**Who needs it and why**
Foundries and heat-treatment shops where one operator loads hot furnaces with a long fork, all shift. They need an air-powered, hand-guided manipulator arm on a column, with tongs for a loading paddle. They buy one machine at a time and maintain it themselves.

**What it must do**
- Carry 15 kg on the paddle, 250 loads a shift
- Set loads down 850 to 1,800 mm above the floor, with the paddle's tip 3,100 mm from the column's axis
- Reach 1,200 mm past the furnace front, through an opening 450 wide and 400 high
- Tilt the paddle 10° down and 5° up; roll it 80° either way
- Release a hot paddle on a rack and pick up the next
- Need no more than 60 N of hand force

**Safety**
- Screen the operator over 1,200 × 600 mm, with a view of the load; hands 1.5 m from the load's middle
- Stop within 0.5 s of letting go; then hold 100 N sideways at the arm's outer end
- Keep the load if the air fails; rise no faster than 0.6 m/s if the load slips off
- Emergency stop within 2.0 m of the floor at the operator's place
- EN 14238 and EN ISO 4414

**Site**
- Furnace at 800 °C, paddle inside for up to 20 s; dust
- Dry works air, 0.5 to 0.8 MPa, by 16 mm hose; no electricity at the furnaces
- Floor space 1,400 × 1,400 mm, no floor bolts
- Wall 1,200 mm behind the column's axis; crane 4.2 m up
- Moved by fork truck: under 1,300 kg, forks 150 × 50 mm, 580 mm apart

**Business**
- 25 machines a year
- Cost to build: under €20,000
- Wearing parts from ordinary dealers
- We are a steel fabricator with a small machine shop. There is no money for patterns or dies, and few hours for fitting.

The designer's answer:

## What the load does to the arm

The load's middle sits 1.15 m ahead of the tool's vertical axis. Elbow, forearm, tool, paddle and load come to about 164 kg at the links' tips, and the links add about 45 kg at half their length. With 1,200 mm links that is (164 × 1.2 + 45 × 0.6) × 9.81 = 2.2 kN m about the shoulder.

Two worst cases follow. With the arm straight, the machine wants to tip. With the forearm swung 90°, about 1.35 kN m twists the links.

## Keeping the paddle level and weightless

| Choice | Option | At the brief's limits | Verdict |
|---|---|---|---|
| Guidance | Rope balancer | The offset load and paddle tip the tool with about 0.3 kN m; a rope can't resist that | Out |
| | Single boom | The tool leans with the boom at every height | Out |
| | Parallelogram | Stays level, takes the offset | Chosen |
| Balance | Counterweight alone | 302 kg at 740 mm; it can't follow 15 kg coming and going, 147 N in the hand | Out |
| | Cylinder alone | At 0.45 MPa and a 170 mm lever, a 191 mm bore, so 200 | Out |
| | Both | 183 kg of plate and a 125 mm bore | Chosen |

The counterweight leaves 0.87 kN m. The cylinder needs 0.87 / 0.17 = 5.1 kN, or 0.42 MPa on 12,270 mm². A monitor locks the arm under 0.45 MPa.

The cylinder's rear pin lies 170 mm straight below the lower link's pivot. Its lever is 170 mm with level links, 136 at 38° up and 148 at 29° down. The load's moment falls to 0.79 and 0.87 over the same range, so one pressure balances every height within 2%. Three regulators hold pressures for bare tongs, paddle and loaded paddle.

## Standing without floor bolts

The feet stand 520 mm from the column's axis. The arm's 164 kg acts near 2.15 m, so it tips with 164 × 1.63 = 267 kg m. The 490 kg base and about 230 kg of column and head resist with 374 kg m. The counterweight adds 183 × 1.26 = 231, which raises the ratio from 1.4 to 2.3. The 40 mm base plate is therefore also ballast. Two tubes under it take the forks.

## Joints: what each needs and has

- **Slew:** two 32014 tapered bearings. The net 2.4 kN m gives about 72 MPa in the 70 mm spindle. A spring presses the brake pads with 1,790 N on a 420 mm disc: 2 × 0.4 × 1,790 × 0.195 = 279 N m, against 214 from the brief's push.
- **Lift:** 1,460 N m at 0.7 MPa with level links, 1,170 at the top. The sprung rod lock holds 8 kN against 5.1.
- **Link pivots:** 6305 ball bearings, 165 mm between centres. A straight arm puts 1.53 kN m / 0.16 m = 9.6 kN along level links and about 12.5 at the top of the lift, or 6.3 kN per bearing; a partly swung forearm makes it nearly 7. The upper link takes about 0.8 kN m of the twist, so 4.9 kN per bearing. Closed 90 × 90 × 4 tube twists only about 0.3° under it.
- **Elbow:** 32009 bearings and the same caliper on a 256 mm disc: 162 N m against 83.
- **Swivel:** the same bearings, with a friction pad of about 15 N m.
- **Tilt:** an 80 mm cylinder gives at least 780 N m at 0.7 MPa, or 500 at 0.45. Load, paddle and tongs ask 365.
- **Roll:** two 61810 bearings and a 1:1 chain from a 400 mm handwheel. The wheel has its own bushes in the cradle, so the operator's push bypasses the tongs' cylinder.

At 250 loads a shift, rolling bearings at the hand-moved arm joints keep friction low.

## Tongs that fit the furnace mouth

Everything in the chamber turns within a 325 mm circle. The tongs' cylinder has seals that can't go in there, so it stays behind the shield and pushes a rod through the 54 mm lance. At 0.3 MPa it gives 2.36 kN. Shut, the toggle stands 5.7° short of upright. With friction of 0.2 its links press about 7.5 kN, or 7.5 × 93 / 72 = 9.7 kN at the jaw. On half the paddle bar's 30 mm width that resists 145 N m; paddle and load ask about 72. Friction above about 0.1 keeps the toggle shut without air.

## Steel that 25 machines can pay for

The cost limit and the lack of patterns rule out castings. Frames are welded from stock tube and laser-cut plate.

| Pieces | Material | Process |
|---|---|---|
| Base plate | S235, 40 mm | Flame-cut, drilled, tapped |
| Column, links, forearm | S355 tube | Sawn; large holes by annular cutter in a jig |
| Tool post | S235 tube | The same |
| Head plates | S355, 12 mm | Laser; seats milled flat, then welded on mandrels |
| Elbow plates | S355, 12 mm | Laser; seats bored in line after welding |
| Counterweights | S235, 25 mm | Laser; eight of 23 kg |
| Pivot housings; link pins | C45; 42CrMo4 | Turned; pins also ground |
| Brake bodies; discs | 6061-T6; S355 | Milled; laser-cut and ground |
| Shield | DC01, 1.5 mm | Laser, folded, riveted |
| Lance, tong plates, fixed jaw | S355 | Turned; laser; flame-cut and milled |
| Moving jaw, paddle | Stainless 304 | Plasma-cut and milled; laser and bent |
| Crosshead | Phosphor bronze | Sawn, drilled, tapped |

Shims beside each link hub take up the welded fork's width, which saves fitting hours. Cylinders, bearings, seals, valves and chain are bought.

## Air in place of wiring

Air passes through a rotary union and the hollow slew spindle to a filter-regulator, then through a non-return valve to a 1.5 litre reservoir. One line follows the upper link, hangs in a loop, and runs along the forearm to a valve box on the tool. The arm is free only while the handwheel's right button is held. Quick-exhaust valves sit directly on both brakes and the rod lock.

## Building and servicing

The slew unit is built on the bench and lowered into the column; its tubes are plugged in through a hand hole. Lift cylinder, lower link, upper link and elbow follow. The tool hangs on four studs whose nuts come off from the side, so it parts without disturbing the bearings. Before service, the rod lock holds the arm while the trapped air is bled by buttons.

## Check against the brief

- **Load 15 kg:** balance not yet secured: 0.42 MPa is 7% under the monitor's 0.45, and about 5 kg more at the links' tips would use that up. The arm must be weighed and the counterweight sized to suit; the hot paddle is to be tested (see heat).
- **Duty, 250 loads a shift:** not shown; the welds of spindle, links and elbow need a fatigue sum, and the pace a timed run.
- **Heights:** met; 0.73 to 2.05 m.
- **Reach:** met; 3.48 m at both end heights.
- **Past the furnace front; opening:** met; 1.32 m with the lance level, 1.24 m at 15° down, within a 325 mm circle.
- **Tilt and roll:** met; 15° down, 10° up, 90° either way.
- **Paddle exchange:** to be tested.
- **Hand force:** to be tested. The pads alone ask about 25 N at the swivel and 36 N at the rim.
- **Screen; hands:** met; 1,440 × 747 mm with a gauze band; 1.74 m at the handwheel, 1.6 m at the control box.
- **Stop in 0.5 s:** to be tested; brakes and rod lock shut in an estimated 0.25 s. Missed at the slew from more than about 0.17 m/s at the arm's outer end: 279 N m on 164 × 2.15² + 183 × 0.74² = 858 kg m² takes off only 0.08 rad/s in the 0.25 s left. The slew needs a stronger brake, sized for the fastest push, which is still to be measured: 0.5 m/s already asks 858 × 0.5 / 2.15 / 0.25 = about 800 N m. The elbow's must be worked out the same way, and whether the load stays on the paddle in so short a stop is to be tested. Not secured at the swivel, which only its pad slows.
- **Sideways hold:** met by calculation; 130 N at a lining friction of 0.4, which must stay above 0.31.
- **Air failure:** met by calculation for the arm, 8 kN of rod lock against 5.2; the toggle is to be tested, and so is how far the tilt sinks on its trapped air.
- **Rise speed:** to be tested; throttle set for 0.52 m/s.
- **Emergency stop:** met; the button hangs from the control box, beside the handwheel and 100 mm below the lance, which puts it at 1.95 m with the arm fully up. On top of the box it would sit 445 mm above the lance, and pass 2.0 m once the lance is above 1.55 m. Its bar, mitred from 35 mm tube, adds about 1.4 kg to the tool, or 16 N m about the shoulder: (0.87 + 0.016) / 0.17 = 5.2 kN, still 0.42 MPa. Releasing the handwheel's button also stops the arm, and the column has a second stop.
- **Standards:** to be assessed.
- **Heat:** to be tested. The paddle's notched root carries about 80 MPa, and hot 304 may creep. Its temperature over a shift must be worked out, and the root thickened or a heat-resistant grade chosen if 304 can't carry that.
- **Dust:** not shown. The arm's bearings are sealed, but the lance's are only shielded, and dust can reach the brake discs, chain and crosshead; braking and wear in dust are to be tested, and covers added if they suffer.
- **Air supply, no electricity:** met with the arm at rest. At 0.5 MPa only 0.05 is left above the monitor's setting, so a fast lift at that pressure is to be tested.
- **Floor; wall; crane:** met; 1,200 mm square, 1,030 mm behind as it slews, under 3.7 m high.
- **Mass; forks:** met by calculation, under 1,300 kg; first estimate 1,040 kg, about 1,120 by the masses above and the lift cylinder's 20 kg, to be weighed; pockets 170 × 70 mm inside, 580 apart.
- **Dealer parts:** met for bearings, seals, chain, friction linings and cylinders. The lift and tilt cylinders' strokes of 187 and 109 mm are made to order so that their cushions end the travel, but dealers sell ISO 15552 cylinders in any stroke, and the seals go by the bore. Spares for the lift cylinder's rod lock are still to be checked. The friction pads are bought discs of brake lining, as in the brakes, since pads that we turned ourselves could come only from us. Missed for the tongs' crosshead, jaws and paddle, which wear too and are our own make: the crosshead needs bought wear strips, and the buyer must be asked about the rest.
- **Cost:** not shown; parts and hours must be priced against the €20,000 before release. Stock tube, laser-cut plate, plate ballast and bought cylinders serve it.

Three more trade-offs remain. The swivel doesn't lock: about 10 N at the paddle's tip turns it, so a hot paddle can swing on after the operator lets go. It must get a spring-applied brake like the elbow's, opened by the same button, on a longer neck so that the disc clears the stop lug. Its 6 kg or so would raise the cylinder's share to (0.886 + 0.07) / 0.17 = 5.6 kN, or 0.46 MPa, above the 0.45 where the monitor locks the arm, so the counterweight must grow too and the tipping sum be redone. With the paddle at 1.8 m, the control box's buttons stand about 2.2 m above the floor, too high for many operators; they must move down beside the handwheel, like the stop. Tilting also closes the gap under the control box to 27 mm, so tilt needs two buttons 276 mm apart, one for each hand.

The slew's stronger brake, the elbow's if its sum asks for one, the swivel's brake with its larger counterweight, the lower buttons and the crosshead's wear strips still have to be worked out, so the model that follows is without them. I won't release it for building until they are in it.

design.py (build123d, millimetres) builds the pieces and their assembly, and ends with product, the parts list, where each made piece names the folder of its shop programs. Its other words: bodies: what moves as one, the first standing still; joins: how the copies of a body hold; joints: a tree, each at 0 in the pose drawn; stops: copies that meet at the end of a range; loops: pins that close a linkage; couples: gears, screws, belts and cables; springs: their two ends; cables: drawn only; order: each copy with the way it comes from, and how far; show: about six seconds of the product at work; carries: the load of its use; yearly: how many are made in a year; spec: the ratings, loads, sizes and flows of such a product; drives: what moves each axis; tools: tool points with their payload. Part 1 of 6:

FILE: design.py
"""Air-balanced column manipulator with a furnace tool: shield, tilting and rolling lance, tongs and paddle."""
from functools import cache
from math import acos, atan2, cos, degrees, hypot, radians, sin, sqrt, tan

from build123d import *


# ---- Pose, degrees
BASE_TURN, LIFT_DROP, ELBOW_TURN, SWIVEL_TURN, TILT_DROP = -40, 26, -82, -13, 2

# ---- Ranges: lift and tilt from level, elbow and swivel from straight
LIFT_DOWN, LIFT_UP, ELBOW_SWING, SWIVEL_SWING = 29, 38, 150, 150
TILT_DOWN, TILT_UP, ROLL_SWING, GRIP_STROKE, BRAKE_LIFT, LOCK_STROKE = 15, 10, 90, 43, 1, 8

# ---- Threads (diameter: pitch), clearance holes, fits and edges
G18, G38, G12 = 9.728, 16.662, 20.955  # ISO 228 pipe threads
PITCH = {5: 0.8, 6: 1, 8: 1.25, 10: 1.5, 12: 1.75, 16: 2, 20: 2.5, 22: 1.5, 24: 3, 27: 1.5, 45: 1.5, 70: 2, G18: 0.907, G38: 1.337, G12: 1.814}
CORE = {5: 4.2, 6: 5, 8: 6.8, 10: 8.5, 12: 10.2, 16: 14, 20: 17.5, 22: 20.5, 24: 21, G18: 8.8, G38: 15.25, G12: 19}
CLEAR = {5: 5.5, 6: 6.6, 8: 9, 10: 11, 12: 13.5, 16: 17.5, 20: 22}
PRESS, SLIP, RUN, WELD_GAP, END_PLAY = 0.03, 0.03, 0.06, 0.2, 0.3
EDGE, LEAD_IN, SEAT_RELIEF = 0.5, 1, 0.6
FLAME_EDGE, BRUSHED_EDGE = 1, 0.3  # edges are broken on the mill, or brushed by hand where it can't hold the piece
RIVET_NUT = {6: (9, 14), 8: (11, 16)}  # wherever a screw goes into a thin tube

# ---- Bearings and seals: bore, outside, width
SLEW_BEARING, SPINDLE_BEARING = (70, 110, 25), (45, 75, 20)  # ISO 355: 32014, 32009
PIVOT_BEARING, SMALL_BEARING, LANCE_BEARING = (25, 62, 17), (20, 47, 14), (50, 65, 7)  # ISO 15: 6305, 6204, 61810
SLEW_SEAL, SPINDLE_SEAL = (85, 110, 12), (60, 75, 8)  # DIN 3760
SLEW_NUT, SPINDLE_NUT = (70, 92, 18), (45, 65, 15)  # GUK 14, GUK 9
BUSH, BUSH_FLANGE = (20, 24, 20), (28, 2)

# ---- Base
BASE_SIDE, BASE_T, BASE_R, BASE_TOP = 1200, 40, 90, 150
BASE_HOLES = [(x, y) for x in (-570, 570) for y in (-385, 0, 385)]
FORK_TUBE, FORK_LENGTH, FORK_SPACING = (180, 80, 5, 10), 1100, 580  # tubes: width, height, wall, corner radius
FEET_SQUARE, FOOT_PAD, FOOT_STEM = 1040, (80, 18), 24
FOOT_SIDE, FOOT_T, FOOT_R, FOOT_BOLTS, FOOT_VENT = 530, 20, 10, 474, 40
COLUMN_TUBE, COLUMN_HEIGHT = (200, 200, 6, 24), 2000
BRACE_T, BRACE_OUTLINE = 10, [(0, 160), (76, 0), (172, 0), (18, 350), (0, 350)]
INLET_AT, LINE_ENTRY_Z, LINE_CLIPS_Z = (30, 2055), 1975, (1805, 1065, 330)
SOCKET_THREAD, SOCKET_BODY, SOCKET_NUT, SOCKET_REACH = 27, (34, 20), (32, 5), 26  # the inlets' bulkhead fittings
HAND_HOLE_D, HAND_HOLE_Z, HAND_COVER, HAND_SCREWS = 110, 1690, (148, 3), 124  # on the far face
MAIN_VALVE, MAIN_SCREWS, MAIN_PORTS, MUSHROOM = (70, 50, 40), 56, (-22, 0, 22), (40, 20, 12)  # mushroom: head, neck length, head length

# ---- Slew bearing
FLANGE_D, COLUMN_FLANGE_T, SLEEVE_FLANGE_T, FLANGE_BOLT = 275, 15, 20, (115, 40)
SLEEVE_D, SLEEVE_BORE, SLEEVE_LENGTH, SLEEVE_SEATS = 140, 100, 285, (50, 70)
SLEEVE_PROUD, WELD_ROOM, DISC_SPACER_D = 6, 160, 210  # the sleeve's flange has a fillet on both faces, each inside a bore of WELD_ROOM
FLANGE_FACING, WELD_LAND = 1, 156  # outside that fillet the flange is faced after welding, true to the bearing seat
SLEEVE_COVER_T, SLEEVE_COVER_PCD = 6, 125
UNION_D, UNION_LENGTH, UNION_FLANGE, UNION_PCD, UNION_STEM, UNION_FLATS, BOBBIN = 44, 55, (96, 6), 80, 22, (24, 14), (20, 20, 10)
DISC_T, SLEW_DISC_D, SLEW_DISC_BORE, SLEW_DISC_PCD, STOP_HOLES = 5, 420, 150, 190, (300, 12)
SPINDLE_TAIL, SPINDLE_SPIGOT, PIPE_DEPTH = 21, 75, 12
HEAD_DISC_D, HEAD_DISC_T, HEAD_GAP, RIM_HOLE = 270, 45, 5, (8, 12, 30)  # hole: size, depth, angle ahead of the near side

FOOT_TOP = BASE_TOP + FOOT_T
SLEEVE_TOP = BASE_TOP + COLUMN_HEIGHT - DISC_T
COLUMN_TOP = SLEEVE_TOP - SLEEVE_PROUD - SLEEVE_FLANGE_T - COLUMN_FLANGE_T
SLEEVE_BOTTOM = SLEEVE_TOP - SLEEVE_LENGTH
SLEW_LOWER_Z = SLEEVE_BOTTOM + SLEEVE_SEATS[0] - SLEW_BEARING[2]
SLEW_UPPER_Z = SLEEVE_TOP - SLEEVE_SEATS[1]
SPINDLE_BOTTOM = SLEW_LOWER_Z - SPINDLE_TAIL
HEAD_Z = SLEEVE_TOP + DISC_T + HEAD_GAP + HEAD_DISC_T

# ---- Head; heights above its disc
CHEEK_GAP, CHEEK_T = 150, 12
HEAD_W, HEAD_H, HEAD_R = 180, 730, 12
UPPER_PIVOT_H, PIVOT_SPACING, CYLINDER_DROP = 605, 160, 170
LOWER_PIVOT_H = UPPER_PIVOT_H - PIVOT_SPACING
CYLINDER_PIVOT_H = LOWER_PIVOT_H - CYLINDER_DROP
SPACER_SECTION, SPACER_H, SPACER_SCREWS = (60, 25), 708, 32
BACK_T, BACK_H, BACK_HOSE_HOLES, HOSE_HOLE = 10, 365, [(-36, 180), (36, 180), (52, 240)], 26
PANEL_T, PANEL_SCREWS = 6, [(-72, 260), (-72, 395)]
PANEL_OUTLINE = [(60, 146, 5), (60, 232, 5), (-58, 232, 10), (-58, 540, 5), (-100, 615, 5), (-165, 615, 5), (-165, 420, 5), (-240, 420, 5), (-240, 375, 5), (-115, 375, 5),
                 (-115, 245, 5), (-95, 245, 5), (-95, 146, 5)]
SPARE_THREADS, HEAD_DRAINS, HEAD_PLUG = [(-55, 688), (-55, 715)], (8, [(-65, 25), (65, 25)]), (20, (-42, 130))
FILTER_AT, REGULATORS_AT, VALVE_SCREWS = (-207, 398), [(-130, z) for z in (448, 515, 582)], 36
FILTER_BLOCK, FILTER_BOWL, REGULATOR_BLOCK, KNOB = (56, 50, 44), (40, 100), (50, 50, 40), (34, 36)
RELAY_BLOCK, RELAY_H = (70, 90, 52), 315
SELECTOR_BLOCK, SELECTOR_H = (70, 50, 40), 347  # on the far plate
HEAD_VALVE, HEAD_VALVE_SCREWS, HEAD_VALVES_AT, HEAD_VALVE_PITCH = (36, 36, 30), 26, (-18, 166), 54  # bleed valve, supply monitor and brake valve
CONNECTOR, CONNECTOR_SCREWS, CONNECTOR_H = (144, 26, 30), 130, 217  # over them
TANK_D, TANK_LENGTH, TANK_WALL, TANK_H, TANK_SCREWS = 116, 165, 3, 130, 90

# ---- Link pivots: spigot, flange, lip bore, screw circle, screw
PIVOT_HOUSING, SMALL_HOUSING, HOUSING_FLANGE_T = (74, 104, 54, 89, 6), (56, 78, 40, 67, 5), 10
HUB_LENGTH, HUB_NOSE, PIVOT_HUB, SMALL_HUB = 146, 3, (45, 35), (35, 27)  # hubs: outside, nose
HUB_SHIM, PIVOT_SHIM, SMALL_SHIM = 1, 35, 28  # DIN 988, picked from 0 to 2 thick to the width of the welded fork, so that the bearings keep their end play
BEARING_Y, PIN_SHORT = HUB_LENGTH / 2 + HUB_SHIM, 2
PIVOT_WASHER, SMALL_WASHER, PIN_THREAD = (34, 4), (28, 4), 18

# ---- Links
LINK_LENGTH, LINK_OVERHANG = 1200, 35
UPPER_TUBE, LOWER_TUBE = (90, 90, 4, 8), (80, 80, 4, 8)
SPLICE_AT, SPLICE, TAIL_END = -130, (96, 6), -950
WEIGHT_AT, WEIGHT_W, WEIGHT_T = -740, 230, 25
WEIGHT_SPAN, WEIGHT_PLATES, WEIGHT_ROD = 330, 4, 350  # rod to rod, and plates a side, for a balance with full load under the supply monitor's setting
WEIGHT_SLEEVE, BOLT_SLEEVE = (30, 4.5), (20, 3.5)  # outside, wall
LINK_CLIPS, LINK_VENT, LINK_BLOCK, LINK_BLOCK_AT = (215, 690, 1100), (8, (313, 15)), (70, 60, 20), 445
LOWER_RISE, LOWER_TUBE_END = 1.5, 1165
ROOT_TUBE, ROOT_SEAM = (80, 80, 5, 10), 253  # a stub with a thicker wall takes the hub and the buffer, and is butt-welded on
LOWER_TIP = (LINK_LENGTH * cos(radians(LOWER_RISE)), -LINK_LENGTH * sin(radians(LOWER_RISE)))
DIAPHRAGM_T, DIAPHRAGM_INSET, DIAPHRAGM_VENT_H, HEAD_DIAPHRAGM_AT = 4, 5, 12, -50  # plates inside the links, beside the hubs, keep them square when the swung forearm twists them
LINK_CHEEK_T = 8
LINK_CHEEK_OUTLINE = [(-180, 2), (-135, -4, 30), (-85, -31, 15), (34, -30, 28), (34, 22, 20), (-25, 64, 10), (-105, 64, 5), (-118, 14, 10), (-180, 10)]  # about the elbow pivot
STRAP_AT, STRAP_W, STRAP_T, STRAP_LEG, BUMPER = 100, 50, 4, 36, (40, 30, 23)
ROD_PIN_AT, BRACKET_BOLTS = (885, -180), (790, 965)
BRACKET_T, BRACKET_W = 6, 80
BRACKET_OUTLINE = [(760, 0), (760, -22), (785, -60), (845, -64), (928, -64, 4), (930, -27, 6), (1003, -54), (1008, -22), (1008, 0)]  # under the link
LUG_T, ROD_SPACER, BRACKET_BAR = 10, (26, 20.5), (215, 50, 16)  # the bar lies in the channel and carries the bolts' pull to its bends
LUG_OUTLINE = [(852, -62, 6), (858, -208, 26), (912, -208, 26), (920, -62, 6)]  # lapped on the outside of the channel, and welded round the lap
CONDUIT_HOLDER, HOLDER_AT, HOLDER_TURN = (30, 52, 48), 766, 68  # on the far side

# ---- Cylinders to ISO 15552: bore, cap, cap length, body length, rod, nose, nose length, bolt square, bolt
LIFT_CYLINDER = (125, 140, 44, 510, 32, 60, 40, 110, 12)  # body: 160, the stroke and the rod lock
TILT_CYLINDER = (80, 95, 36, 238, 25, 45, 24, 72, 10)
GRIP_CYLINDER = (100, 110, 38, 188, 25, 55, 34, 89, 10)
BARREL_WALL, PISTON_T, GRIP_SPARE = 2.5, 30, 7  # the grip's stroke left in hand when the jaws are shut; it ends 2 deg past the toggle's dead centre
CAP_PLUGS = (9, 4, 86, 12)  # in the lift cylinder's rear cap: size, depth, apart, from its rear face
# Rod eyes: bore, width, outside, centre from the rod's shoulder, lock nut's flats; closed, that shoulder stands WH = 65 and 46 before the cap
LIFT_EYE = (20, 25, 50, 87, 30)  # ISO 8139 M20 x 1.5, CE 77, and its nut
TILT_EYE_SIZE = (16, 21, 42, 48, 24)  # ISO 12240-4 size 16, male, screwed into the rod
TONGUE_TUBE, TONGUE_TAIL, CYLINDER_PLATE_T, CYLINDER_FACE = (50, 50, 4, 8), 27, 12, 145
TILT_HINGE, HINGE_PLATE_T = (36, 50, 34), 10  # ISO 15552 MP4 for bore 80: cap to pin, width, outside
PIN_D, TILT_PIN_D, TILT_SPACER_D, PORT, CUSHION_SCREW = 20, 16, 22, (18, 11), (14, 10)
LIFT_VALVE, TILT_VALVE, EXHAUST_VALVE = (G12, 12, 26), (G38, 10, 22), (G18, 6, 16)  # port valves: thread, its length, body
BLEED_BUTTON, SILENCER = (7, 4), (13, 14)  # size, height

# ---- Elbow; heights from its upper pivot
ELBOW_X = 110
STAY_RELIEF_R = 40  # the plates' upper rear corner, which the stay passes at both ends of the swing
ELBOW_OUTLINE = [(-54, -210, 8), (175, -210, 5), (175, -62, 10), (52, 54, 25), (-54, 54, STAY_RELIEF_R)]
ELBOW_BOTTOM, ELBOW_FRONT, WEB_T, WEB_LENGTH, UPPER_WEB_Z, FRONT_T = -210, 175, 12, 110, -88, 10
HOUSING_D, HOUSING_BORE, HOUSING_Z, HOUSING_SEAT = 90, 66, (-215, -68), 30
SPACER_RING_H, ELBOW_DISC_D, ELBOW_DISC_Z = 20, 256, -230
DRIVER_D, DRIVER_TOP, ELBOW_BUFFER, STOP_TONGUE = 25, -214, (58, 13, 12), 36  # the pin that drives the disc also meets the buffer
DRIVER_AT = (ELBOW_BUFFER[0] + DRIVER_D) / 4 / sin(radians(180 - ELBOW_SWING) / 2)
NECK_D, CLEVIS_Z, CLEVIS_HUB, CLEVIS_BOLT_Z = 60, -47, (36, 54, 45), -27
ELBOW_LOWER_Z = HOUSING_Z[0] + HOUSING_SEAT - SPINDLE_BEARING[2]
ELBOW_UPPER_Z = ELBOW_LOWER_Z + 100

# ---- Forearm and stay; heights from the elbow's upper pivot
FOREARM_TUBE, FOREARM_LENGTH, FOREARM_TAIL, FOREARM_TOP, END_CAP_T = (90, 90, 4, 8), 830, 50, -250, 4
STAY_D, STAY_TOP, STAY_FOOT, STAY_OVER = 12, (85, 99), (715, -193), 30
EAR_T, TRUNNION_D, TRUNNION_FLAT = 8, 25, (30, 9)
TOP_EAR_OUTLINE = [(-22, -48, 4), (22, -48, 4), (28, 30, 20), (122, 92, 22), (78, 136, 22), (-22, 28, 30)]
FOOT_EAR_OUTLINE = [(-30, -47), (30, -47), (22, 24, 20), (-22, 24, 20)]  # about the trunnion
SADDLE, SADDLE_SCREWS, CLAMP_T, CLAMP_GAP = (64, 148, 10), (36, 124), 4, 1
CONDUIT_D, CONDUIT_CLAMP, CONDUIT_AT, CONDUIT_SCREWS = 26, (100, 52, 36), (545, -285), 38
BLOCK_SIDE, BLOCK_TAIL, BLOCK_R, BLOCK_SEATS, END_COVER_T = 100, 75, 6, (30, 40), 7
SWIVEL_LUG, SWIVEL_LUG_R, STOP_RING_D, STOP_TAB_R = (65, 32, 47), 54, 104, 70
TOOL_FLANGE, TOOL_PCD, TOOL_SPIGOT, NECK_SHOWN, STOP_RING_T = (104, 12), 86, (30, 8), 37, 12
TOOL_STUD, TOOL_NUT_H = 35, 9  # a ring spanner and the nut pass between a stud's tip and the block, so the flange parts with the bearings in place

# ---- Brake caliper, about the pad's centre in the disc's middle plane
CALIPER_SIDE, CALIPER_R, CALIPER_Z, CALIPER_SLOT, CALIPER_STEP, PAD_INSET = 90, 5, (-16, 84.5), (17, 11), (-18, 15.5), 15
PAD_D, PAD_T, BRAKE_ROD, BRAKE_BORE, BRAKE_FLOOR, BRAKE_PORT = 24.7, 5, 25, 80, 20, (22, 25.5)
PISTON_FACE, PISTON_POCKET, CORD, RING_GROOVE = 31, (58, 36.5), 3, (2.5, 4)
ROD_RING_Z, PISTON_RING_Z = 13, 44
RING_LEAD_IN = (3, 15, 2)  # ISO 3601-2: length, angle, radius into the bore; its mouth is wider than the O-ring, which is squeezed 0.5
BRAKE_SPRING = (56, 7.5, 3, 67)  # outside, wire, active coils, free length: 1,790 N shut, 1,880 N open; 0.5 MPa lifts 2,270 N
CALIPER_CAP_T, CALIPER_SCREWS, CALIPER_MOUNT, CALIPER_VENT = 10, 72, (-29, 126), 8
MOUNT_SECTION, SLEW_BLOCK_R, SLEW_BLOCK_SCREWS, LEDGE_LENGTH = (30, 25), (96, 148, 182), (108, 90), 35
GUIDE_BUSH, GUIDE_HEAD, CALIPER_FLOAT = (16, 18, 25), (24, 5), 0.5  # ISO 3547 bush; the caliper floats on two pins, and sinks onto their heads when it opens
SHIM = (24, 24, 1.5)  # picked from 0.5 to 2.5 thick, so that the open pads clear the disc by 0.5 each
MOUNT_TOP = CALIPER_Z[1] - SHIM[2] - GUIDE_HEAD[1] - CALIPER_FLOAT

# ---- Tool frame; heights from the tilt axis, x along the lance
POST_TUBE, POST_DROP, POST_TAIL, POST_CAP = (80, 80, 3, 6), 1045, 28, (100, 12, 15)
TILT_HUB = (35, 85)
HANGER_TUBE, HANGER_Z, THIN_CAP_T, VENT = (80, 100, 3, 6), (460, 790), 3, 5
HANGER_EAR, HANGER_SCREWS = (36, 160, 8), (140, 114, 551)  # screws: across, apart, middle height
LUG_STRIP, LUG_Z, LUG_SCREWS = (70, 6), (-31, 45), (44, -17)
ARCH_T, TILT_TOP = 6, (-245, 503)
ARCH_OUTLINE = [(0, 400, 5), (0, 448, 5), (-95, 448, 30), (-150, 531, 70), (-385, 531, 100), (-385, 350), (-337, 350), (-337, 483, 52), (-176, 483, 22), (-121, 400, 78)]
CONTROL_TUBE, CONTROL_X, CONTROL_Z, PILOT_HOLE, LOOM_D, GROMMET_HOLE = (90, 120, 3, 6), -400, (226, 347), (-38, 275), 20, 24
CONTROL_BUTTONS, BUTTON = [(y, z) for z in (295, 255) for y in (-36, 0, 36)], (22, 28, 24)  # thread, bezel, depth
BUTTON_HOLE, BUTTON_NUT = 22.5, (26, 5)
BAR_TUBE, BAR_REACH, STOP_DROP, BAR_TAIL = (35, 35, 1.5, 4), 270, 100, 30  # the stop button hangs beside the handwheel, STOP_DROP below the lance
VALVE_BOX, VALVE_BOX_Z, BOX_WALL, LID_SCREWS, BOX_SCREWS = (180, 150, 175), 622, 1.5, (126, 151), 130
MANIFOLD, BOX_HOLE, BOX_INLET, BOX_OUTLETS, BOX_SIDE_HOLE = (100, 150, 20), 30, (30, 140), (40, 0, (0, 85)), (-40, 135)
VALVE_COUNT, VALVE_PITCH, VALVE_H = 6, 19, 42

# ---- Shield
SHIELD_X, SHIELD_T, SHIELD_Z, SHIELD_FRONT, WING_W, WING_FOLD = 88, 1.5, (-447, 993), 470, 160, 30
BAND_Z, BORDER, MULLION, WINDOW_R, GAUZE_T, FRAME_T = (-192, 372), 24, 24, 4, 0.5, 2
SLOT_W, SLOT_Z, SLOT_PAD = 68, (BAND_Z[0], -40), (100, 2)
STRIP_W, STRIP_T, RIVET_D, RIVET_EDGE = 18, 2.5, 4, 12
BAND_RIVETS, UPPER_RIVETS, LOWER_RIVETS = (-204, -57, 90, 237, 384), (412, 528, 668, 808, 979), (-433, -333, -233)
FOOT_RIVETS, FOOT_RIVETS_Z = (-38, 38), -425

# ---- Cradle and handwheel; from the tilt axis
CRADLE_T, CRADLE_GAP, LANCE_DROP, TILT_FOOT = 8, 90, 95, (-255, 72)
CRADLE_OUTLINE = [(-311, -7), (-198, -7, 8), (-198, -49, 5), (-175, -55, 20), (-130, -80, 20), (55, -80, 8), (50, 36, 34), (-130, 36, 30), (-225, 108, 25), (-282, 104, 20), (-311, 74)]
LANCE_HOUSING, LANCE_HOUSING_X, BULKHEADS_X, BULKHEAD_TOPS, ROLL_STOP_R = (75, 56), (-200, 55), (-198, 37), (78, 59), 49
CROSS_PLATE_X, CROSS_PLATE_Z, BULKHEAD_TONGUE = -311, (-11, 74), (30, 150)
CHAIN_PITCH, CHAIN_ROLLER, CHAIN_PLATE, CHAIN_WIDTHS, TEETH = 12.7, 8.5, 11.8, (7.8, 15), 20  # ISO 606, 08B-1
CHAIN_SLACK = 0.5  # off the centre distance, for the cradle's welding
WHEEL_Z = 9 * CHAIN_PITCH - CHAIN_SLACK - LANCE_DROP
SPROCKET_X, SPROCKET, SPROCKET_PIN_AT = -467.5, (45, 32, 86, 7.2, 24), 8  # hub, length, tips, tooth width, tooth plane
WHEEL_TUBE_D, WHEEL_TUBE_X, STRUT_TUBE = 42, (-465, -298), (30, 30, 2, 4)
WHEEL_HUB, WHEEL_HUB_X, CROSS_PIN = (36, 32), -503, 6
GUARD_T, GUARD_W, GUARD_X, GUARD_SCREWS = 3, 104, (-504, -481, -396), (-438, -408)  # back, lip, end of its tab
WHEEL_D, RIM, RIM_X, SPOKE, SPOKE_BENDS = 400, (22, 2), -590, (40, 8), (32, 92)
BUTTON_BOXES, BUTTON_BOX_R, BOX_SCREW_PITCH, BOX_BUTTON_PITCH = [(66, 100, 42), (56, 52, 42)], 138, 30, 52
BUTTON_BOX_WALL, BUTTON_BOX_BOSS, LOOM_ENTRY, LINK_ENTRY, LINK_HOSE_D = 3, (10, 14), 10, -20, 20  # inside of the button boxes
FRICTION_X, FRICTION_BOSS, FRICTION_PAD, FRICTION_SPRING = -100, (32, 29, 90), (20.8, 14), (20, 4, 4, 35, 29)
FRICTION_SCREW = (24, 20)
LOCK_R, LOCK_THREAD, LOCK_BODY, LOCK_PIN, LOCK_PISTON = 70, (16, 10), (22, 56), 8, (16, 6, 16)  # roll lock; piston: bore, length, depth in the body

# ---- Lance, tongs and paddle; from the lance's axis under the tilt axis
LANCE_D, LANCE_BORE, LANCE_X, HUB_SCREW_X = 54, 34, (-232, 365), -221
LANCE_HUB_D, GRIP_FACE_X, ADAPTER_T, ADAPTER_R = 70, -268, 8, 14
SECTOR_T, SECTOR_X, SECTOR_RING, SECTOR_D = 6, -208, 82, 160
PUSH_D, PUSH_X, ROD_THREAD, PUSH_THREAD, ROD_NUT_H, TOMMY_HOLES = 16, (-196, 656), 22, 36, 8, (6, 440, 14)  # holes: size, the first one, pitch
TONG_T, TONG_GAP, TONG_BACK = 6, 58, (20, 70)
TONG_HALF = [(365, 38), (385, 38), (478, 75, 10), (700, 75, 60), (762, 44, 20), (802, 44, 20), (832, 24, 8)]  # the noses are the back stop of the paddle's bar
COVER_T, COVER_PATH, COVER_SCREWS = 3, [(365, 35), (389, 35), (479, 72), (690, 72)], ((374, 494), 32)
TONG_BAR, SLIDEWAY, SLIDEWAY_AT, SLIDEWAY_SCREWS = (20, 16), (170, 16), 625, (555, 605, 698)
KEEPER, KEEPER_AT = (80, 16), 580  # over the slideway, between the plates
SLIDEWAY_SET, SETTING_SCREW, SETTING_X, LEDGE_Z = 1.5, (16, 35), 685, (-56, -36)  # a screw in the fixed jaw's ledge raises or lowers the slideway, and bears the toggle's thrust
CROSSHEAD, CROSSHEAD_PIN, TOGGLE_PIN, TOGGLE_W, TOGGLE_T = (60, 40, 32), 44, 12, 24, 8
# Shut, the toggle stands 6 deg short of upright, inside its angle of friction, so the load can't open the jaws. Open, its knee is 36 deg short of
# straight; if the jaw opens 2 deg more, its heel meets the fixed jaw
CROSSHEAD_X, JAW_TAIL, JAW_PIVOT, JAW_W = 680, (685, 50), (778, 18), 40
UPPER_LIP, LOWER_LIP, FLARE, FLARE_ANGLE = 5.5, 3.5, 5, 41  # flares lead the bar into the jaws, fore and aft and sideways
JAW_OUTLINE = [(882, UPPER_LIP), (882, 19, 5), (848, 34, 30), (770, 43), (671, 69, 14), (667, 36, 14), (704, 26, 20), (730, -3, 8), (772, -6, 50), (815, UPPER_LIP, 20)]
FIXED_JAW_OUTLINE = [(665, LEDGE_Z[0]), (725, LEDGE_Z[0], 20), (750, -42, 20), (850, -42, 30), (882, -24, 5), (882, LOWER_LIP), (822, LOWER_LIP), (808, -15, 10), (722, -15),
                     (722, LEDGE_Z[1], 8), (665, LEDGE_Z[1])]
BAR, BAR_LENGTH_Y, BAR_X, BAR_NOTCH = (30, 25, 5), 245, 850, 8
PADDLE_T, PADDLE_NOTCH, PADDLE_BEND = 6, (90, 46), (1270, 4, 60)  # bend: place, angle, radius
PADDLE_HALF = [(865, 113), (935, 113, 150), (1050, 150, 400), (1300, 160, 600), (1400, 156, 120), (1428, 162, 4)]
PADDLE_TIP = 1442
LINE_D, CLIP = 16, (18, 2, 20)  # clip: width, thickness, hose to screw

CHEEK_Y = CHEEK_GAP / 2 + CHEEK_T
TOOL_FLANGE_Z = POST_DROP - NECK_SHOWN - TOOL_FLANGE[1]
POST_TOP = TOOL_FLANGE_Z - POST_CAP[1]
SHIELD_BACK = SHIELD_X - SHIELD_T
FRAME_BACK = SHIELD_BACK - GAUZE_T - FRAME_T
FOREARM_Z = FOREARM_TOP - FOREARM_TUBE[1] / 2
STAY_SPAN = hypot(STAY_FOOT[0] - STAY_TOP[0], STAY_FOOT[1] - STAY_TOP[1])
TOGGLE_LENGTH = hypot(JAW_TAIL[0] - CROSSHEAD_X, JAW_TAIL[1])
BOTTOM, MIDDLE = (Align.CENTER, Align.CENTER, Align.MIN), [(0, 0)]


def swung(point, drop):
    """An (x, z) point of a link that has dropped by that angle about its pivot."""
    c, s = cos(radians(drop)), sin(radians(drop))
    return point[0] * c + point[1] * s, point[1] * c - point[0] * s


def lift_cylinder_line(drop):
    """Pin-to-pin length and drop of the lift cylinder."""
    x, z = swung(ROD_PIN_AT, drop - LOWER_RISE)
    return hypot(x, z + CYLINDER_DROP), -degrees(atan2(z + CYLINDER_DROP, x))


def tilt_cylinder_line(drop):
    """Pin-to-pin length and drop of the tilt cylinder."""
    x, z = swung(TILT_FOOT, drop)
    return hypot(x - TILT_TOP[0], z - TILT_TOP[1]), -degrees(atan2(z - TILT_TOP[1], x - TILT_TOP[0]))


# ======== Sketches and features that many pieces share

def outline(corners, plane=Plane.XY):
    """A closed outline; a corner's third number is its radius."""
    points = [c[:2] for c in corners]
    if sum(a[0] * b[1] - b[0] * a[1] for a, b in zip(points, points[1:] + points[:1])) < 0:
        points.reverse()
    with BuildSketch(plane) as sketch:
        Polygon(*points, align=None)
        for x, y, r in (c for c in corners if len(c) == 3):
            fillet(sketch.vertices().sort_by_distance((x, y, 0))[0], r)
    return sketch.sketch


def mirrored(half):
    """The corners of an outline that is symmetric about X."""
    return half + [(x, -y, *r) for x, y, *r in reversed(half) if y]


def rounded(length, width, r, at=(0, 0), plane=Plane.XY):
    with BuildSketch(plane) as sketch:
        with Locations(at):
            RectangleRounded(length, width, r)
    return sketch.sketch


def ring(outside, bore=0, plane=Plane.XY):
    with BuildSketch(plane) as sketch:
        Circle(outside / 2)
        if bore:
            Circle(bore / 2, mode=Mode.SUBTRACT)
    return sketch.sketch


def hollow(tube, plane=Plane.XY):
    """The section of a rectangular tube."""
    w, h, wall, r = tube
    with BuildSketch(plane) as sketch:
        RectangleRounded(w, h, r)
        RectangleRounded(w - 2 * wall, h - 2 * wall, r - wall, mode=Mode.SUBTRACT)
    return sketch.sketch


def hexagon(flats, plane=Plane.XY):
    with BuildSketch(plane) as sketch:
        RegularPolygon(flats / 2, 6, major_radius=False)
    return sketch.sketch


def half_section(*corners):
    """Half the section of a round piece, from (diameter, z) corners; a third number is a chamfer."""
    plain, points = [Vector(c[0] / 2, c[1]) for c in corners], []
    for k, corner in enumerate(corners):
        ways = [plain[k - 1] - plain[k], plain[(k + 1) % len(plain)] - plain[k]]
        points += [plain[k] + w.normalized() * corner[2] for w in ways] if len(corner) == 3 else [plain[k]]
    return outline([(p.X, p.Y) for p in points], Plane.XZ)


def folded(path, t, r, plane=Plane.XY):
    """The section of a bent sheet: one face follows the path, the metal lies to its left, r is the inner radius."""
    points = [Vector(*p) for p in path]
    ways = [(b - a).normalized() for a, b in zip(points, points[1:])]
    near, far = [], []
    for p, a, b in zip(points, ways[:1] + ways, ways + ways[-1:]):
        q, turn = p + Vector(-a.Y - b.Y, a.X + b.X) * (t / (1 + a.dot(b))), a.cross(b).Z
        radii = [(), ()] if abs(turn) < 1e-9 else [(r + t,), (r,)] if turn > 0 else [(r,), (r + t,)]
        near.append((p.X, p.Y, *radii[0]))
        far.append((q.X, q.Y, *radii[1]))
    return outline(near + far[::-1], plane)


def relief(seat, low, high):
    """Corners of the stretch between two bearing seats, which the rings pass freely."""
    return [(seat, low), (seat - SEAT_RELIEF, low + 2), (seat - SEAT_RELIEF, high - 2), (seat, high)]


def holes(d, points=MIDDLE, plane=Plane.XY, depth=None):
    with Locations(plane), Locations(*points):
        Hole(d / 2, depth)


def tapped(d, depth, points=MIDDLE, plane=Plane.XY):
    """Blind threads, drilled three pitches deeper."""
    holes(d, points, plane, depth)
    holes(CORE[d], points, plane, depth + 3 * PITCH[d])


def break_edges(part, t, size=EDGE):
    """Chamfers both edges of every cut face of a plate, sheet or tube whose wall is t."""
    normals = {}
    for face in part.faces():
        for edge in face.edges():
            normals.setdefault(edge, []).append(face.normal_at(edge @ 0.5))
    chamfer([edge for edge, n in normals.items() if abs(n[0].dot(n[-1])) < 0.5 and abs(edge.length - t) > 0.05], size)


def circle(pcd, count, start=45, at=(0, 0)):
    return [(at[0] + pcd / 2 * cos(radians(start + k * 360 / count)), at[1] + pcd / 2 * sin(radians(start + k * 360 / count))) for k in range(count)]


def grid(dx, dy, at=(0, 0)):
    """Four corners of a rectangle, or two ends of a line if one side is 0."""
    return [(at[0] + x, at[1] + y) for x in sorted({-dx / 2, dx / 2}) for y in sorted({-dy / 2, dy / 2})]


FLANGE_BOLTS = grid(2 * FLANGE_BOLT[0], 2 * FLANGE_BOLT[1]) + grid(2 * FLANGE_BOLT[1], 2 * FLANGE_BOLT[0])
DISC_SCREWS = circle(SLEW_DISC_PCD, 8)
FRONT_COLUMNS = (RIVET_EDGE - SHIELD_FRONT / 2, SHIELD_FRONT / 2 - RIVET_EDGE)
WING_COLUMN = WING_W / 2 - RIVET_EDGE
FRONT_BAND_RIVETS = [(y, z) for y in FRONT_COLUMNS for z in BAND_RIVETS] + [(0, z) for z in BAND_RIVETS[2:]] + [(0, BAND_RIVETS[0])]
WING_BAND_RIVETS = [(y, z) for y in (-WING_COLUMN, WING_COLUMN) for z in BAND_RIVETS]
FRONT_RIVETS = FRONT_BAND_RIVETS + [(y, z) for y in FRONT_COLUMNS for z in UPPER_RIVETS + LOWER_RIVETS] + [(y, FOOT_RIVETS_Z) for y in FOOT_RIVETS]
LUG_HOLES = grid(LUG_SCREWS[0], 0, (0, LUG_SCREWS[1]))
HANGER_HOLES = grid(*HANGER_SCREWS[:2], (0, HANGER_SCREWS[2]))
FRONT_FACET = Plane.YZ.offset(SHIELD_X)


def wing_facet(hand):
    """The outer face of a wing, about its middle line."""
    return Plane(Pos(SHIELD_X, hand * SHIELD_FRONT / 2) * Rot(0, 0, hand * WING_FOLD) * Pos(0, hand * WING_W / 2) * Plane.YZ.location)


def wing_rivets(hand):
    return WING_BAND_RIVETS + [(hand * WING_COLUMN, z) for z in UPPER_RIVETS + LOWER_RIVETS]


# ======== Base and column

def make_base_plate():
    with BuildPart() as p:
        extrude(rounded(BASE_SIDE, BASE_SIDE, BASE_R), BASE_T)
        holes(20, grid(FOOT_BOLTS, FOOT_BOLTS))
        holes(FOOT_STEM, grid(FEET_SQUARE, FEET_SQUARE))
        holes(CLEAR[12], BASE_HOLES)
        break_edges(p, BASE_T, FLAME_EDGE)
    return p.part


def make_fork_tube():
    with BuildPart() as p:
        extrude(hollow(FORK_TUBE), FORK_LENGTH / 2, both=True)
        break_edges(p, FORK_TUBE[2], BRUSHED_EDGE)
    return p.part


def make_foot_plate():
    with BuildPart() as p:
        extrude(rounded(FOOT_SIDE, FOOT_SIDE, FOOT_R), FOOT_T)
        break_edges(p, FOOT_T, BRUSHED_EDGE)
        holes(CLEAR[20], grid(FOOT_BOLTS, FOOT_BOLTS))
        holes(FOOT_VENT)
    return p.part


def make_column():
    half, wall, hand = COLUMN_TUBE[0] / 2, COLUMN_TUBE[2], (0, HAND_HOLE_Z - FOOT_TOP)
    with BuildPart() as p:
        extrude(hollow(COLUMN_TUBE), COLUMN_TOP - FOOT_TOP)
        holes(SOCKET_THREAD + 1, [(INLET_AT[0], INLET_AT[1] - FOOT_TOP)], Plane.YZ.offset(half), wall)
        holes(SOCKET_THREAD + 1, [(-INLET_AT[0], LINE_ENTRY_Z - FOOT_TOP)], Plane.YZ.offset(-half), wall)  # floor line
        holes(6, [(CLIP[2], z - FOOT_TOP) for z in LINE_CLIPS_Z], Plane.XZ.offset(half), wall)
        holes(HAND_HOLE_D, [hand], Plane.XZ.offset(-half), wall)  # the tubes are plugged to the rotary union through it
        holes(6, grid(HAND_SCREWS, HAND_SCREWS, hand), Plane.XZ.offset(-half), wall)
    return p.part


def make_hand_hole_cover():
    with BuildPart() as p:
        extrude(rounded(HAND_COVER[0], HAND_COVER[0], FOOT_R), HAND_COVER[1])
        holes(CLEAR[6], grid(HAND_SCREWS, HAND_SCREWS))
        holes(CLEAR[5], grid(MAIN_SCREWS, 0))
        holes(MUSHROOM[0] + 2)
    return p.part


def make_brace():
    with BuildPart() as p:
        extrude(outline(BRACE_OUTLINE), BRACE_T)
        break_edges(p, BRACE_T, BRUSHED_EDGE)
    return p.part


def make_column_flange():
    with BuildPart() as p:
        extrude(ring(FLANGE_D, WELD_ROOM), COLUMN_FLANGE_T)
        holes(CLEAR[12], FLANGE_BOLTS)
    return p.part


def make_sleeve_flange():
    with BuildPart() as p:
        extrude(ring(FLANGE_D, SLEEVE_D + WELD_GAP), SLEEVE_FLANGE_T)
        extrude(ring(FLANGE_D, WELD_LAND, Plane.XY.offset(SLEEVE_FLANGE_T)), -FLANGE_FACING, mode=Mode.SUBTRACT)
        holes(12, FLANGE_BOLTS)
        holes(6, DISC_SCREWS)
    return p.part


def make_slew_sleeve():
    seat, low, high = SLEW_BEARING[1] - PRESS, SLEEVE_SEATS[0], SLEEVE_LENGTH - SLEEVE_SEATS[1]
    with BuildPart() as p:
        revolve(half_section((seat, 0, LEAD_IN), (SLEEVE_D, 0, LEAD_IN), (SLEEVE_D, SLEEVE_LENGTH, LEAD_IN), (seat, SLEEVE_LENGTH, LEAD_IN),
                             (seat, high), (SLEEVE_BORE, high), (SLEEVE_BORE, low), (seat, low)), Axis.Z)
        tapped(6, 14, circle(SLEEVE_COVER_PCD, 4))
    return p.part


def make_sleeve_cover():
    with BuildPart() as p:
        extrude(ring(SLEEVE_D - 2, UNION_STEM + 6), SLEEVE_COVER_T)
        holes(CLEAR[6], circle(SLEEVE_COVER_PCD, 4))
        holes(6, grid(UNION_PCD, 0))
    return p.part


def make_disc_spacer():
    with BuildPart() as p:
        extrude(ring(DISC_SPACER_D, WELD_ROOM), SLEEVE_PROUD + FLANGE_FACING)
        holes(CLEAR[6], DISC_SCREWS)
    return p.part


def make_slew_disc():
    with BuildPart() as p:
        extrude(ring(SLEW_DISC_D), DISC_T)
        holes(CLEAR[10], circle(*STOP_HOLES, 0))  # for stops, where the site wants a sector
        break_edges(p, DISC_T)
        holes(SLEW_DISC_BORE)
        holes(CLEAR[6], DISC_SCREWS)
    return p.part


# ======== Head

SLEW_RELIEF = (SPINDLE_TAIL + SLEW_BEARING[2] + 2, SLEW_UPPER_Z - SPINDLE_BOTTOM - 2)


def make_slew_spindle():
    seat, collar, spigot = SLEW_BEARING[0] + PRESS, SLEW_SEAL[0], SPINDLE_SPIGOT - SLIP
    shoulder, top = SLEW_UPPER_Z + SLEW_BEARING[2] - SPINDLE_BOTTOM, HEAD_Z - SPINDLE_BOTTOM
    with BuildPart() as p:
        revolve(half_section((0, 0), (SLEW_NUT[0], 0, 1.5), (SLEW_NUT[0], SPINDLE_TAIL + 2), (seat, SPINDLE_TAIL + 3), *relief(seat, *SLEW_RELIEF), (seat, shoulder),
                             (collar, shoulder, 1.5), (collar, top - HEAD_DISC_T), (spigot, top - HEAD_DISC_T), (spigot, top, LEAD_IN), (0, top)), Axis.Z)
        holes(CORE[G38])  # the air's way to the head
        holes(G38, [(0, 0, 0), (0, 0, top)], depth=PIPE_DEPTH + 2)
    return p.part


def make_head_disc():
    with BuildPart() as p:
        revolve(half_section((SPINDLE_SPIGOT, 0, LEAD_IN), (HEAD_DISC_D, 0, 2), (HEAD_DISC_D, HEAD_DISC_T, 2), (SPINDLE_SPIGOT, HEAD_DISC_T, 3)), Axis.Z)
        tapped(10, 18, grid(0, SLEW_BLOCK_SCREWS[1], (-SLEW_BLOCK_SCREWS[0], 0)), Plane.XY.offset(HEAD_DISC_T))
        holes(RIM_HOLE[0], [(0, HEAD_DISC_T / 2)], Plane.XZ.rotated((0, 0, RIM_HOLE[2])).offset(HEAD_DISC_D / 2), RIM_HOLE[1])
    return p.part


def housing_seat(housing, at):
    """The bore and four threads that take a bearing housing."""
    holes(housing[0], [at])
    holes(housing[4], circle(housing[3], 4, at=at))


def make_head_plate():
    with BuildPart() as p:
        extrude(outline([(-HEAD_W / 2, 0), (HEAD_W / 2, 0), (HEAD_W / 2, HEAD_H, HEAD_R), (-HEAD_W / 2, HEAD_H, HEAD_R)]), CHEEK_T)
        holes(6, PANEL_SCREWS + SPARE_THREADS + grid(0, VALVE_SCREWS, (0, SELECTOR_H)))
        holes(*HEAD_DRAINS)
        break_edges(p, CHEEK_T)
        housing_seat(PIVOT_HOUSING, (0, UPPER_PIVOT_H))
        housing_seat(PIVOT_HOUSING, (0, LOWER_PIVOT_H))
        housing_seat(SMALL_HOUSING, (0, CYLINDER_PIVOT_H))
        holes(CLEAR[8], grid(SPACER_SCREWS, 0, (0, SPACER_H)))
        holes(HEAD_PLUG[0], [HEAD_PLUG[1]])
    return p.part


def make_head_back():
    with BuildPart() as p:
        extrude(outline([(-CHEEK_GAP / 2, 0), (CHEEK_GAP / 2, 0), (CHEEK_GAP / 2, BACK_H), (-CHEEK_GAP / 2, BACK_H)]), BACK_T)
        holes(HOSE_HOLE, BACK_HOSE_HOLES)
        break_edges(p, BACK_T, BRUSHED_EDGE)
        holes(6, grid(VALVE_SCREWS, 0, (0, RELAY_H)))
        holes(CLEAR[8], grid(0, TANK_SCREWS, (0, TANK_H)))
    return p.part


def make_head_spacer():
    with BuildPart() as p:
        Box(*SPACER_SECTION, CHEEK_GAP)
        for end in (-1, 1):
            tapped(8, 16, grid(SPACER_SCREWS, 0), Plane.XY.offset(end * CHEEK_GAP / 2))
    return p.part


HEAD_VALVE_SPOTS = [(HEAD_VALVES_AT[0] + k * HEAD_VALVE_PITCH, HEAD_VALVES_AT[1]) for k in (-1, 0, 1)]
CONNECTOR_AT = (HEAD_VALVES_AT[0], CONNECTOR_H)
HEAD_VALVE_HOLES = [h for place in HEAD_VALVE_SPOTS for h in grid(HEAD_VALVE_SCREWS, 0, place)] + grid(CONNECTOR_SCREWS, 0, CONNECTOR_AT)


def make_valve_panel():
    with BuildPart() as p:
        extrude(outline(PANEL_OUTLINE), PANEL_T)
        break_edges(p, PANEL_T)
        holes(CLEAR[6], PANEL_SCREWS + [h for at in (FILTER_AT, *REGULATORS_AT) for h in grid(VALVE_SCREWS, 0, at)])
        holes(5, HEAD_VALVE_HOLES)
    return p.part


# ======== Pivots

def bearing_housing(housing, bearing):
    spigot, flange, lip, pcd, screw = housing
    seat, spigot, top, floor = bearing[1] - PRESS, spigot - RUN, CHEEK_T + HOUSING_FLANGE_T, BEARING_Y + bearing[2] + END_PLAY - CHEEK_GAP / 2
    with BuildPart() as p:
        revolve(half_section((seat, 0, EDGE), (spigot, 0, LEAD_IN), (spigot, CHEEK_T), (flange, CHEEK_T), (flange, top, 1.5),
                             (lip, top, LEAD_IN), (lip, floor), (seat, floor)), Axis.Z)
        holes(CLEAR[screw], circle(pcd, 4))
    return p.part


def make_pivot_housing():
    return bearing_housing(PIVOT_HOUSING, PIVOT_BEARING)


def make_small_housing():
    return bearing_housing(SMALL_HOUSING, SMALL_BEARING)


def hub(sizes, bore):
    """Its noses bear on the bearings' inner rings only."""
    (outside, nose), end, step = sizes, HUB_LENGTH / 2, HUB_LENGTH / 2 - HUB_NOSE
    with BuildPart() as p:
        revolve(half_section((bore, -end, EDGE), (nose, -end), (nose, -step), (outside, -step, EDGE), (outside, step, EDGE), (nose, step), (nose, end), (bore, end, EDGE)), Axis.Z)
    return p.part


def make_link_hub():
    return hub(PIVOT_HUB, PIVOT_BEARING[0])


def make_cylinder_hub():
    return hub(SMALL_HUB, SMALL_BEARING[0])


def pin(d, length, screw=8):
    """A pin with a thread in each end for its washers."""
    with BuildPart() as p:
        revolve(half_section((0, -length / 2), (d, -length / 2, LEAD_IN), (d, length / 2, LEAD_IN), (0, length / 2)), Axis.Z)
        for end in (-1, 1):
            tapped(screw, min(PIN_THREAD, round(length / 4) + 2), plane=Plane.XY.offset(end * length / 2))
    return p.part


def make_link_pin():
    return pin(PIVOT_BEARING[0] - 0.01, 2 * (BEARING_Y + PIVOT_BEARING[2] - PIN_SHORT), 10)


def make_cylinder_pin():
    return pin(SMALL_BEARING[0] - 0.01, 2 * (BEARING_Y + SMALL_BEARING[2] - PIN_SHORT))


ROD_PIN_LENGTH = BRACKET_W + 2 * LUG_T + 2 * END_PLAY
CRADLE_PIN_LENGTH = CRADLE_GAP + 2 * CRADLE_T + 2 * END_PLAY
ARCH_PIN_LENGTH = POST_TUBE[1] + 2 * ARCH_T + 2 * END_PLAY
JAW_PIN_LENGTH = TONG_GAP + 2 * TONG_T + 2 * END_PLAY
TRUNNION_LENGTH = CLEVIS_HUB[1] + 2 * EAR_T + 2 * END_PLAY


def make_rod_pin():
    return pin(PIN_D - RUN, ROD_PIN_LENGTH)


def make_cradle_pin():
    return pin(PIN_D - RUN, CRADLE_PIN_LENGTH)


def make_eye_pin():
    return pin(TILT_PIN_D - RUN, CRADLE_PIN_LENGTH)


def make_arch_pin():
    return pin(TILT_PIN_D - RUN, ARCH_PIN_LENGTH)


def make_jaw_pin():
    return pin(PIN_D - RUN, JAW_PIN_LENGTH)


def collar(outside, bore, length, edge=EDGE):
    with BuildPart() as p:
        revolve(half_section((bore, 0, EDGE), (outside, 0, edge), (outside, length, edge), (bore, length, EDGE)), Axis.Z)
    return p.part


def make_pivot_washer():
    with BuildPart() as p:
        extrude(ring(PIVOT_WASHER[0], CLEAR[10]), PIVOT_WASHER[1])
    return p.part


def make_pin_washer():
    with BuildPart() as p:
        extrude(ring(SMALL_WASHER[0], CLEAR[8]), SMALL_WASHER[1])
    return p.part


# ======== Links

def make_upper_link():
    start = SPLICE_AT + SPLICE[1] / 2
    with BuildPart() as p:
        extrude(hollow(UPPER_TUBE, Plane.YZ.offset(start)), LINK_LENGTH + LINK_OVERHANG - start)
        break_edges(p, UPPER_TUBE[2], BRUSHED_EDGE)
        holes(PIVOT_HUB[0] + WELD_GAP, [(0, 0), (LINK_LENGTH, 0)], Plane.XZ)
        holes(RIVET_NUT[6][0], [(x, CLIP[2]) for x in LINK_CLIPS], Plane.XZ.offset(UPPER_TUBE[0] / 2), UPPER_TUBE[2])
    return p.part

def diaphragm(tube):
    """Dressed to its tube and welded all round from the open end; the low hole vents and drains the tube."""
    w, h, wall, r = tube
    less = 2 * wall + WELD_GAP
    with BuildPart() as p:
        extrude(rounded(w - less, h - less, r - wall), DIAPHRAGM_T)
        holes(VENT, [(0, DIAPHRAGM_VENT_H - h / 2)])
    return p.part


def make_upper_diaphragm():
    return diaphragm(UPPER_TUBE)


def make_lower_diaphragm():
    return diaphragm(LOWER_TUBE)


def make_splice_plate():
    with BuildPart() as p:
        extrude(rounded(SPLICE[0], SPLICE[0], UPPER_TUBE[3]), SPLICE[1])
        holes(HOSE_HOLE)
    return p.part


def make_link_tail():
    with BuildPart() as p:
        extrude(hollow(UPPER_TUBE, Plane.YZ.offset(TAIL_END)), SPLICE_AT - SPLICE[1] / 2 - TAIL_END)
        break_edges(p, UPPER_TUBE[2], BRUSHED_EDGE)
        holes(WEIGHT_SLEEVE[0] + WELD_GAP, grid(WEIGHT_SPAN, 0, (WEIGHT_AT, 0)), Plane.XZ)
    return p.part


def sleeve(tube, length):
    """Keeps a bolt from crushing the tube that it passes; its welds are dressed flush."""
    with BuildPart() as p:
        extrude(ring(tube[0], tube[0] - 2 * tube[1]), length / 2, both=True)
    return p.part


def make_weight_sleeve():
    return sleeve(WEIGHT_SLEEVE, UPPER_TUBE[0])


def make_bolt_sleeve():
    return sleeve(BOLT_SLEEVE, LOWER_TUBE[1])


def make_counterweight():
    with BuildPart() as p:
        with BuildSketch():
            SlotCenterToCenter(WEIGHT_SPAN, WEIGHT_W)
        extrude(amount=WEIGHT_T)
        break_edges(p, WEIGHT_T, BRUSHED_EDGE)
        holes(CLEAR[20], grid(WEIGHT_SPAN, 0))
    return p.part


def make_link_root():
    with BuildPart() as p:
        extrude(hollow(ROOT_TUBE, Plane.YZ.offset(-LINK_OVERHANG)), ROOT_SEAM + LINK_OVERHANG)
        holes(PIVOT_HUB[0] + WELD_GAP, plane=Plane.XZ)
        holes(RIVET_NUT[6][0], grid(0, STRAP_LEG, (STRAP_AT, 0)), Plane.XZ)
        holes(RIVET_NUT[8][0], [(STRAP_AT, 0)], Plane.XY.offset(ROOT_TUBE[1] / 2), ROOT_TUBE[2])
    return p.part


def make_lower_link():
    start = ROOT_SEAM + WELD_GAP
    with BuildPart() as p:
        extrude(hollow(LOWER_TUBE, Plane.YZ.offset(start)), LOWER_TUBE_END - start)
        break_edges(p, LOWER_TUBE[2], BRUSHED_EDGE)
        holes(RIVET_NUT[6][0], circle(CONDUIT_SCREWS, 2, 90 - HOLDER_TURN, (HOLDER_AT, 0)), Plane.XZ.offset(-LOWER_TUBE[0] / 2), LOWER_TUBE[2])
        holes(BOLT_SLEEVE[0] + WELD_GAP, [(x, 0) for x in BRACKET_BOLTS])
        holes(LINK_VENT[0], [LINK_VENT[1]], Plane.XZ.offset(LOWER_TUBE[0] / 2), LOWER_TUBE[2])
    return p.part


def make_link_block():
    with BuildPart() as p:
        Box(*LINK_BLOCK, align=BOTTOM)
    return p.part


def make_link_cheek():
    with BuildPart() as p:
        extrude(outline(LINK_CHEEK_OUTLINE), LINK_CHEEK_T)
        holes(PIVOT_HUB[0] + WELD_GAP)
    return p.part


STRAP_PATH = [(-LOWER_TUBE[0] / 2, -STRAP_LEG), (-LOWER_TUBE[0] / 2, LOWER_TUBE[1] / 2), (LOWER_TUBE[0] / 2, LOWER_TUBE[1] / 2), (LOWER_TUBE[0] / 2, -STRAP_LEG)]
BRACKET_DEPTH = -min(c[1] for c in BRACKET_OUTLINE)
BRACKET_PATH = [(BRACKET_W / 2, -BRACKET_DEPTH), (BRACKET_W / 2, 0), (-BRACKET_W / 2, 0), (-BRACKET_W / 2, -BRACKET_DEPTH)]


def make_stop_strap():
    with BuildPart() as p:
        extrude(folded(STRAP_PATH, STRAP_T, STRAP_T + 1, Plane.YZ), STRAP_W / 2, both=True)
        holes(CLEAR[6], grid(0, STRAP_LEG), Plane.XZ)
        holes(CLEAR[8], plane=Plane.XY.offset(LOWER_TUBE[1] / 2), depth=STRAP_T)
    return p.part


def make_rod_bracket():
    with BuildPart() as p:
        extrude(folded(BRACKET_PATH, BRACKET_T, BRACKET_T + 2, Plane.YZ), LINK_LENGTH)
        extrude(outline(BRACKET_OUTLINE, Plane.XZ), BRACKET_W, both=True, mode=Mode.INTERSECT)
        holes(CLEAR[12], [(x, 0) for x in BRACKET_BOLTS])
    return p.part


def make_rod_lug():
    with BuildPart() as p:
        extrude(outline(LUG_OUTLINE), LUG_T)
        holes(PIN_D, [ROD_PIN_AT])
    return p.part


def make_bracket_bar():
    with BuildPart() as p:
        Box(*BRACKET_BAR, align=BOTTOM)
        holes(CLEAR[12], grid(BRACKET_BOLTS[1] - BRACKET_BOLTS[0], 0))
    return p.part


def make_rod_spacer():
    return collar(*ROD_SPACER, (BRACKET_W - LIFT_EYE[1]) / 2 - 0.5)


def make_cylinder_tongue():
    with BuildPart() as p:
        extrude(hollow(TONGUE_TUBE, Plane.YZ.offset(-TONGUE_TAIL)), TONGUE_TAIL + CYLINDER_FACE - CYLINDER_PLATE_T)
        holes(SMALL_HUB[0] + WELD_GAP, plane=Plane.XZ)
    return p.part


def cylinder_plate(cylinder, t, bore):
    """Mates with the bolt square of an ISO 15552 cylinder."""
    cap, square, bolt = cylinder[1], cylinder[7], cylinder[8]
    with BuildPart() as p:
        extrude(rounded(cap, cap, ADAPTER_R), t)
        holes(CLEAR[bolt], grid(square, square))
        holes(bore)
    return p.part


def make_cylinder_plate():
    return cylinder_plate(LIFT_CYLINDER, CYLINDER_PLATE_T, PIN_D)


# ======== Elbow and forearm

def make_elbow_plate():
    with BuildPart() as p:
        extrude(outline(ELBOW_OUTLINE), CHEEK_T)
        housing_seat(PIVOT_HOUSING, (0, 0))
        housing_seat(PIVOT_HOUSING, (0, -PIVOT_SPACING))
    return p.part


def make_elbow_web():
    with BuildPart() as p:
        Box(WEB_LENGTH, CHEEK_GAP, WEB_T, align=BOTTOM)
        holes(HOUSING_D + WELD_GAP)
    return p.part


def make_stop_web():
    """The lower web, with a tongue at the rear for the buffer."""
    back, end = -WEB_LENGTH / 2, -DRIVER_AT - STOP_TONGUE / 2
    with BuildPart() as p:
        extrude(outline(mirrored([(-back, CHEEK_GAP / 2), (back, CHEEK_GAP / 2), (back, STOP_TONGUE, 10), (end, STOP_TONGUE / 2, 10)])), WEB_T)
        holes(HOUSING_D + WELD_GAP)
        holes(12, [(-DRIVER_AT, 0)])
    return p.part


def make_elbow_front():
    with BuildPart() as p:
        Box(CHEEK_GAP, UPPER_WEB_Z + WEB_T - ELBOW_BOTTOM, FRONT_T, align=(Align.CENTER, Align.MIN, Align.MIN))
    return p.part


def make_elbow_housing():
    seat, length, high = SPINDLE_BEARING[1] - PRESS, HOUSING_Z[1] - HOUSING_Z[0], ELBOW_UPPER_Z - HOUSING_Z[0]
    with BuildPart() as p:
        revolve(half_section((seat, 0, LEAD_IN), (HOUSING_D, 0, LEAD_IN), (HOUSING_D, length, LEAD_IN), (seat, length, LEAD_IN),
                             (seat, high), (HOUSING_BORE, high), (HOUSING_BORE, HOUSING_SEAT), (seat, HOUSING_SEAT)), Axis.Z)
    return p.part


SPINDLE_FOOT = FOREARM_TOP - FOREARM_TUBE[1] - 4
ELBOW_NUT_Z = ELBOW_UPPER_Z + SPINDLE_BEARING[2] + SPACER_RING_H
ELBOW_RELIEF = (ELBOW_LOWER_Z + SPINDLE_BEARING[2] + 2, ELBOW_UPPER_Z - 2)


def make_elbow_spindle():
    seat, end = SPINDLE_BEARING[0] + PRESS, CLEVIS_HUB[0] - RUN
    foot, top = SPINDLE_FOOT, CLEVIS_Z + CLEVIS_HUB[2]
    with BuildPart() as p:
        revolve(half_section((0, foot), (NECK_D, foot, LEAD_IN), (NECK_D, ELBOW_DISC_Z, EDGE), (seat, ELBOW_DISC_Z), *relief(seat, *ELBOW_RELIEF), (seat, ELBOW_NUT_Z - 3),
                             (SPINDLE_NUT[0], ELBOW_NUT_Z - 2), (SPINDLE_NUT[0], CLEVIS_Z, 1.2), (end, CLEVIS_Z), (end, top, LEAD_IN), (0, top)), Axis.Z)
        holes(CLEAR[10], [(0, CLEVIS_BOLT_Z)], Plane.XZ)
    return p.part


def make_seal_ring():
    return collar(SPINDLE_SEAL[0], SPINDLE_BEARING[0] + PRESS + RUN, SPACER_RING_H, LEAD_IN)


def make_elbow_disc():
    with BuildPart() as p:
        extrude(ring(ELBOW_DISC_D), DISC_T)
        break_edges(p, DISC_T, BRUSHED_EDGE)
        holes(SPINDLE_BEARING[0] + END_PLAY)
        holes(DRIVER_D + END_PLAY, [(DRIVER_AT, 0)])
    return p.part


def make_disc_driver():
    return tie_rod(DRIVER_D, DRIVER_TOP - SPINDLE_FOOT)
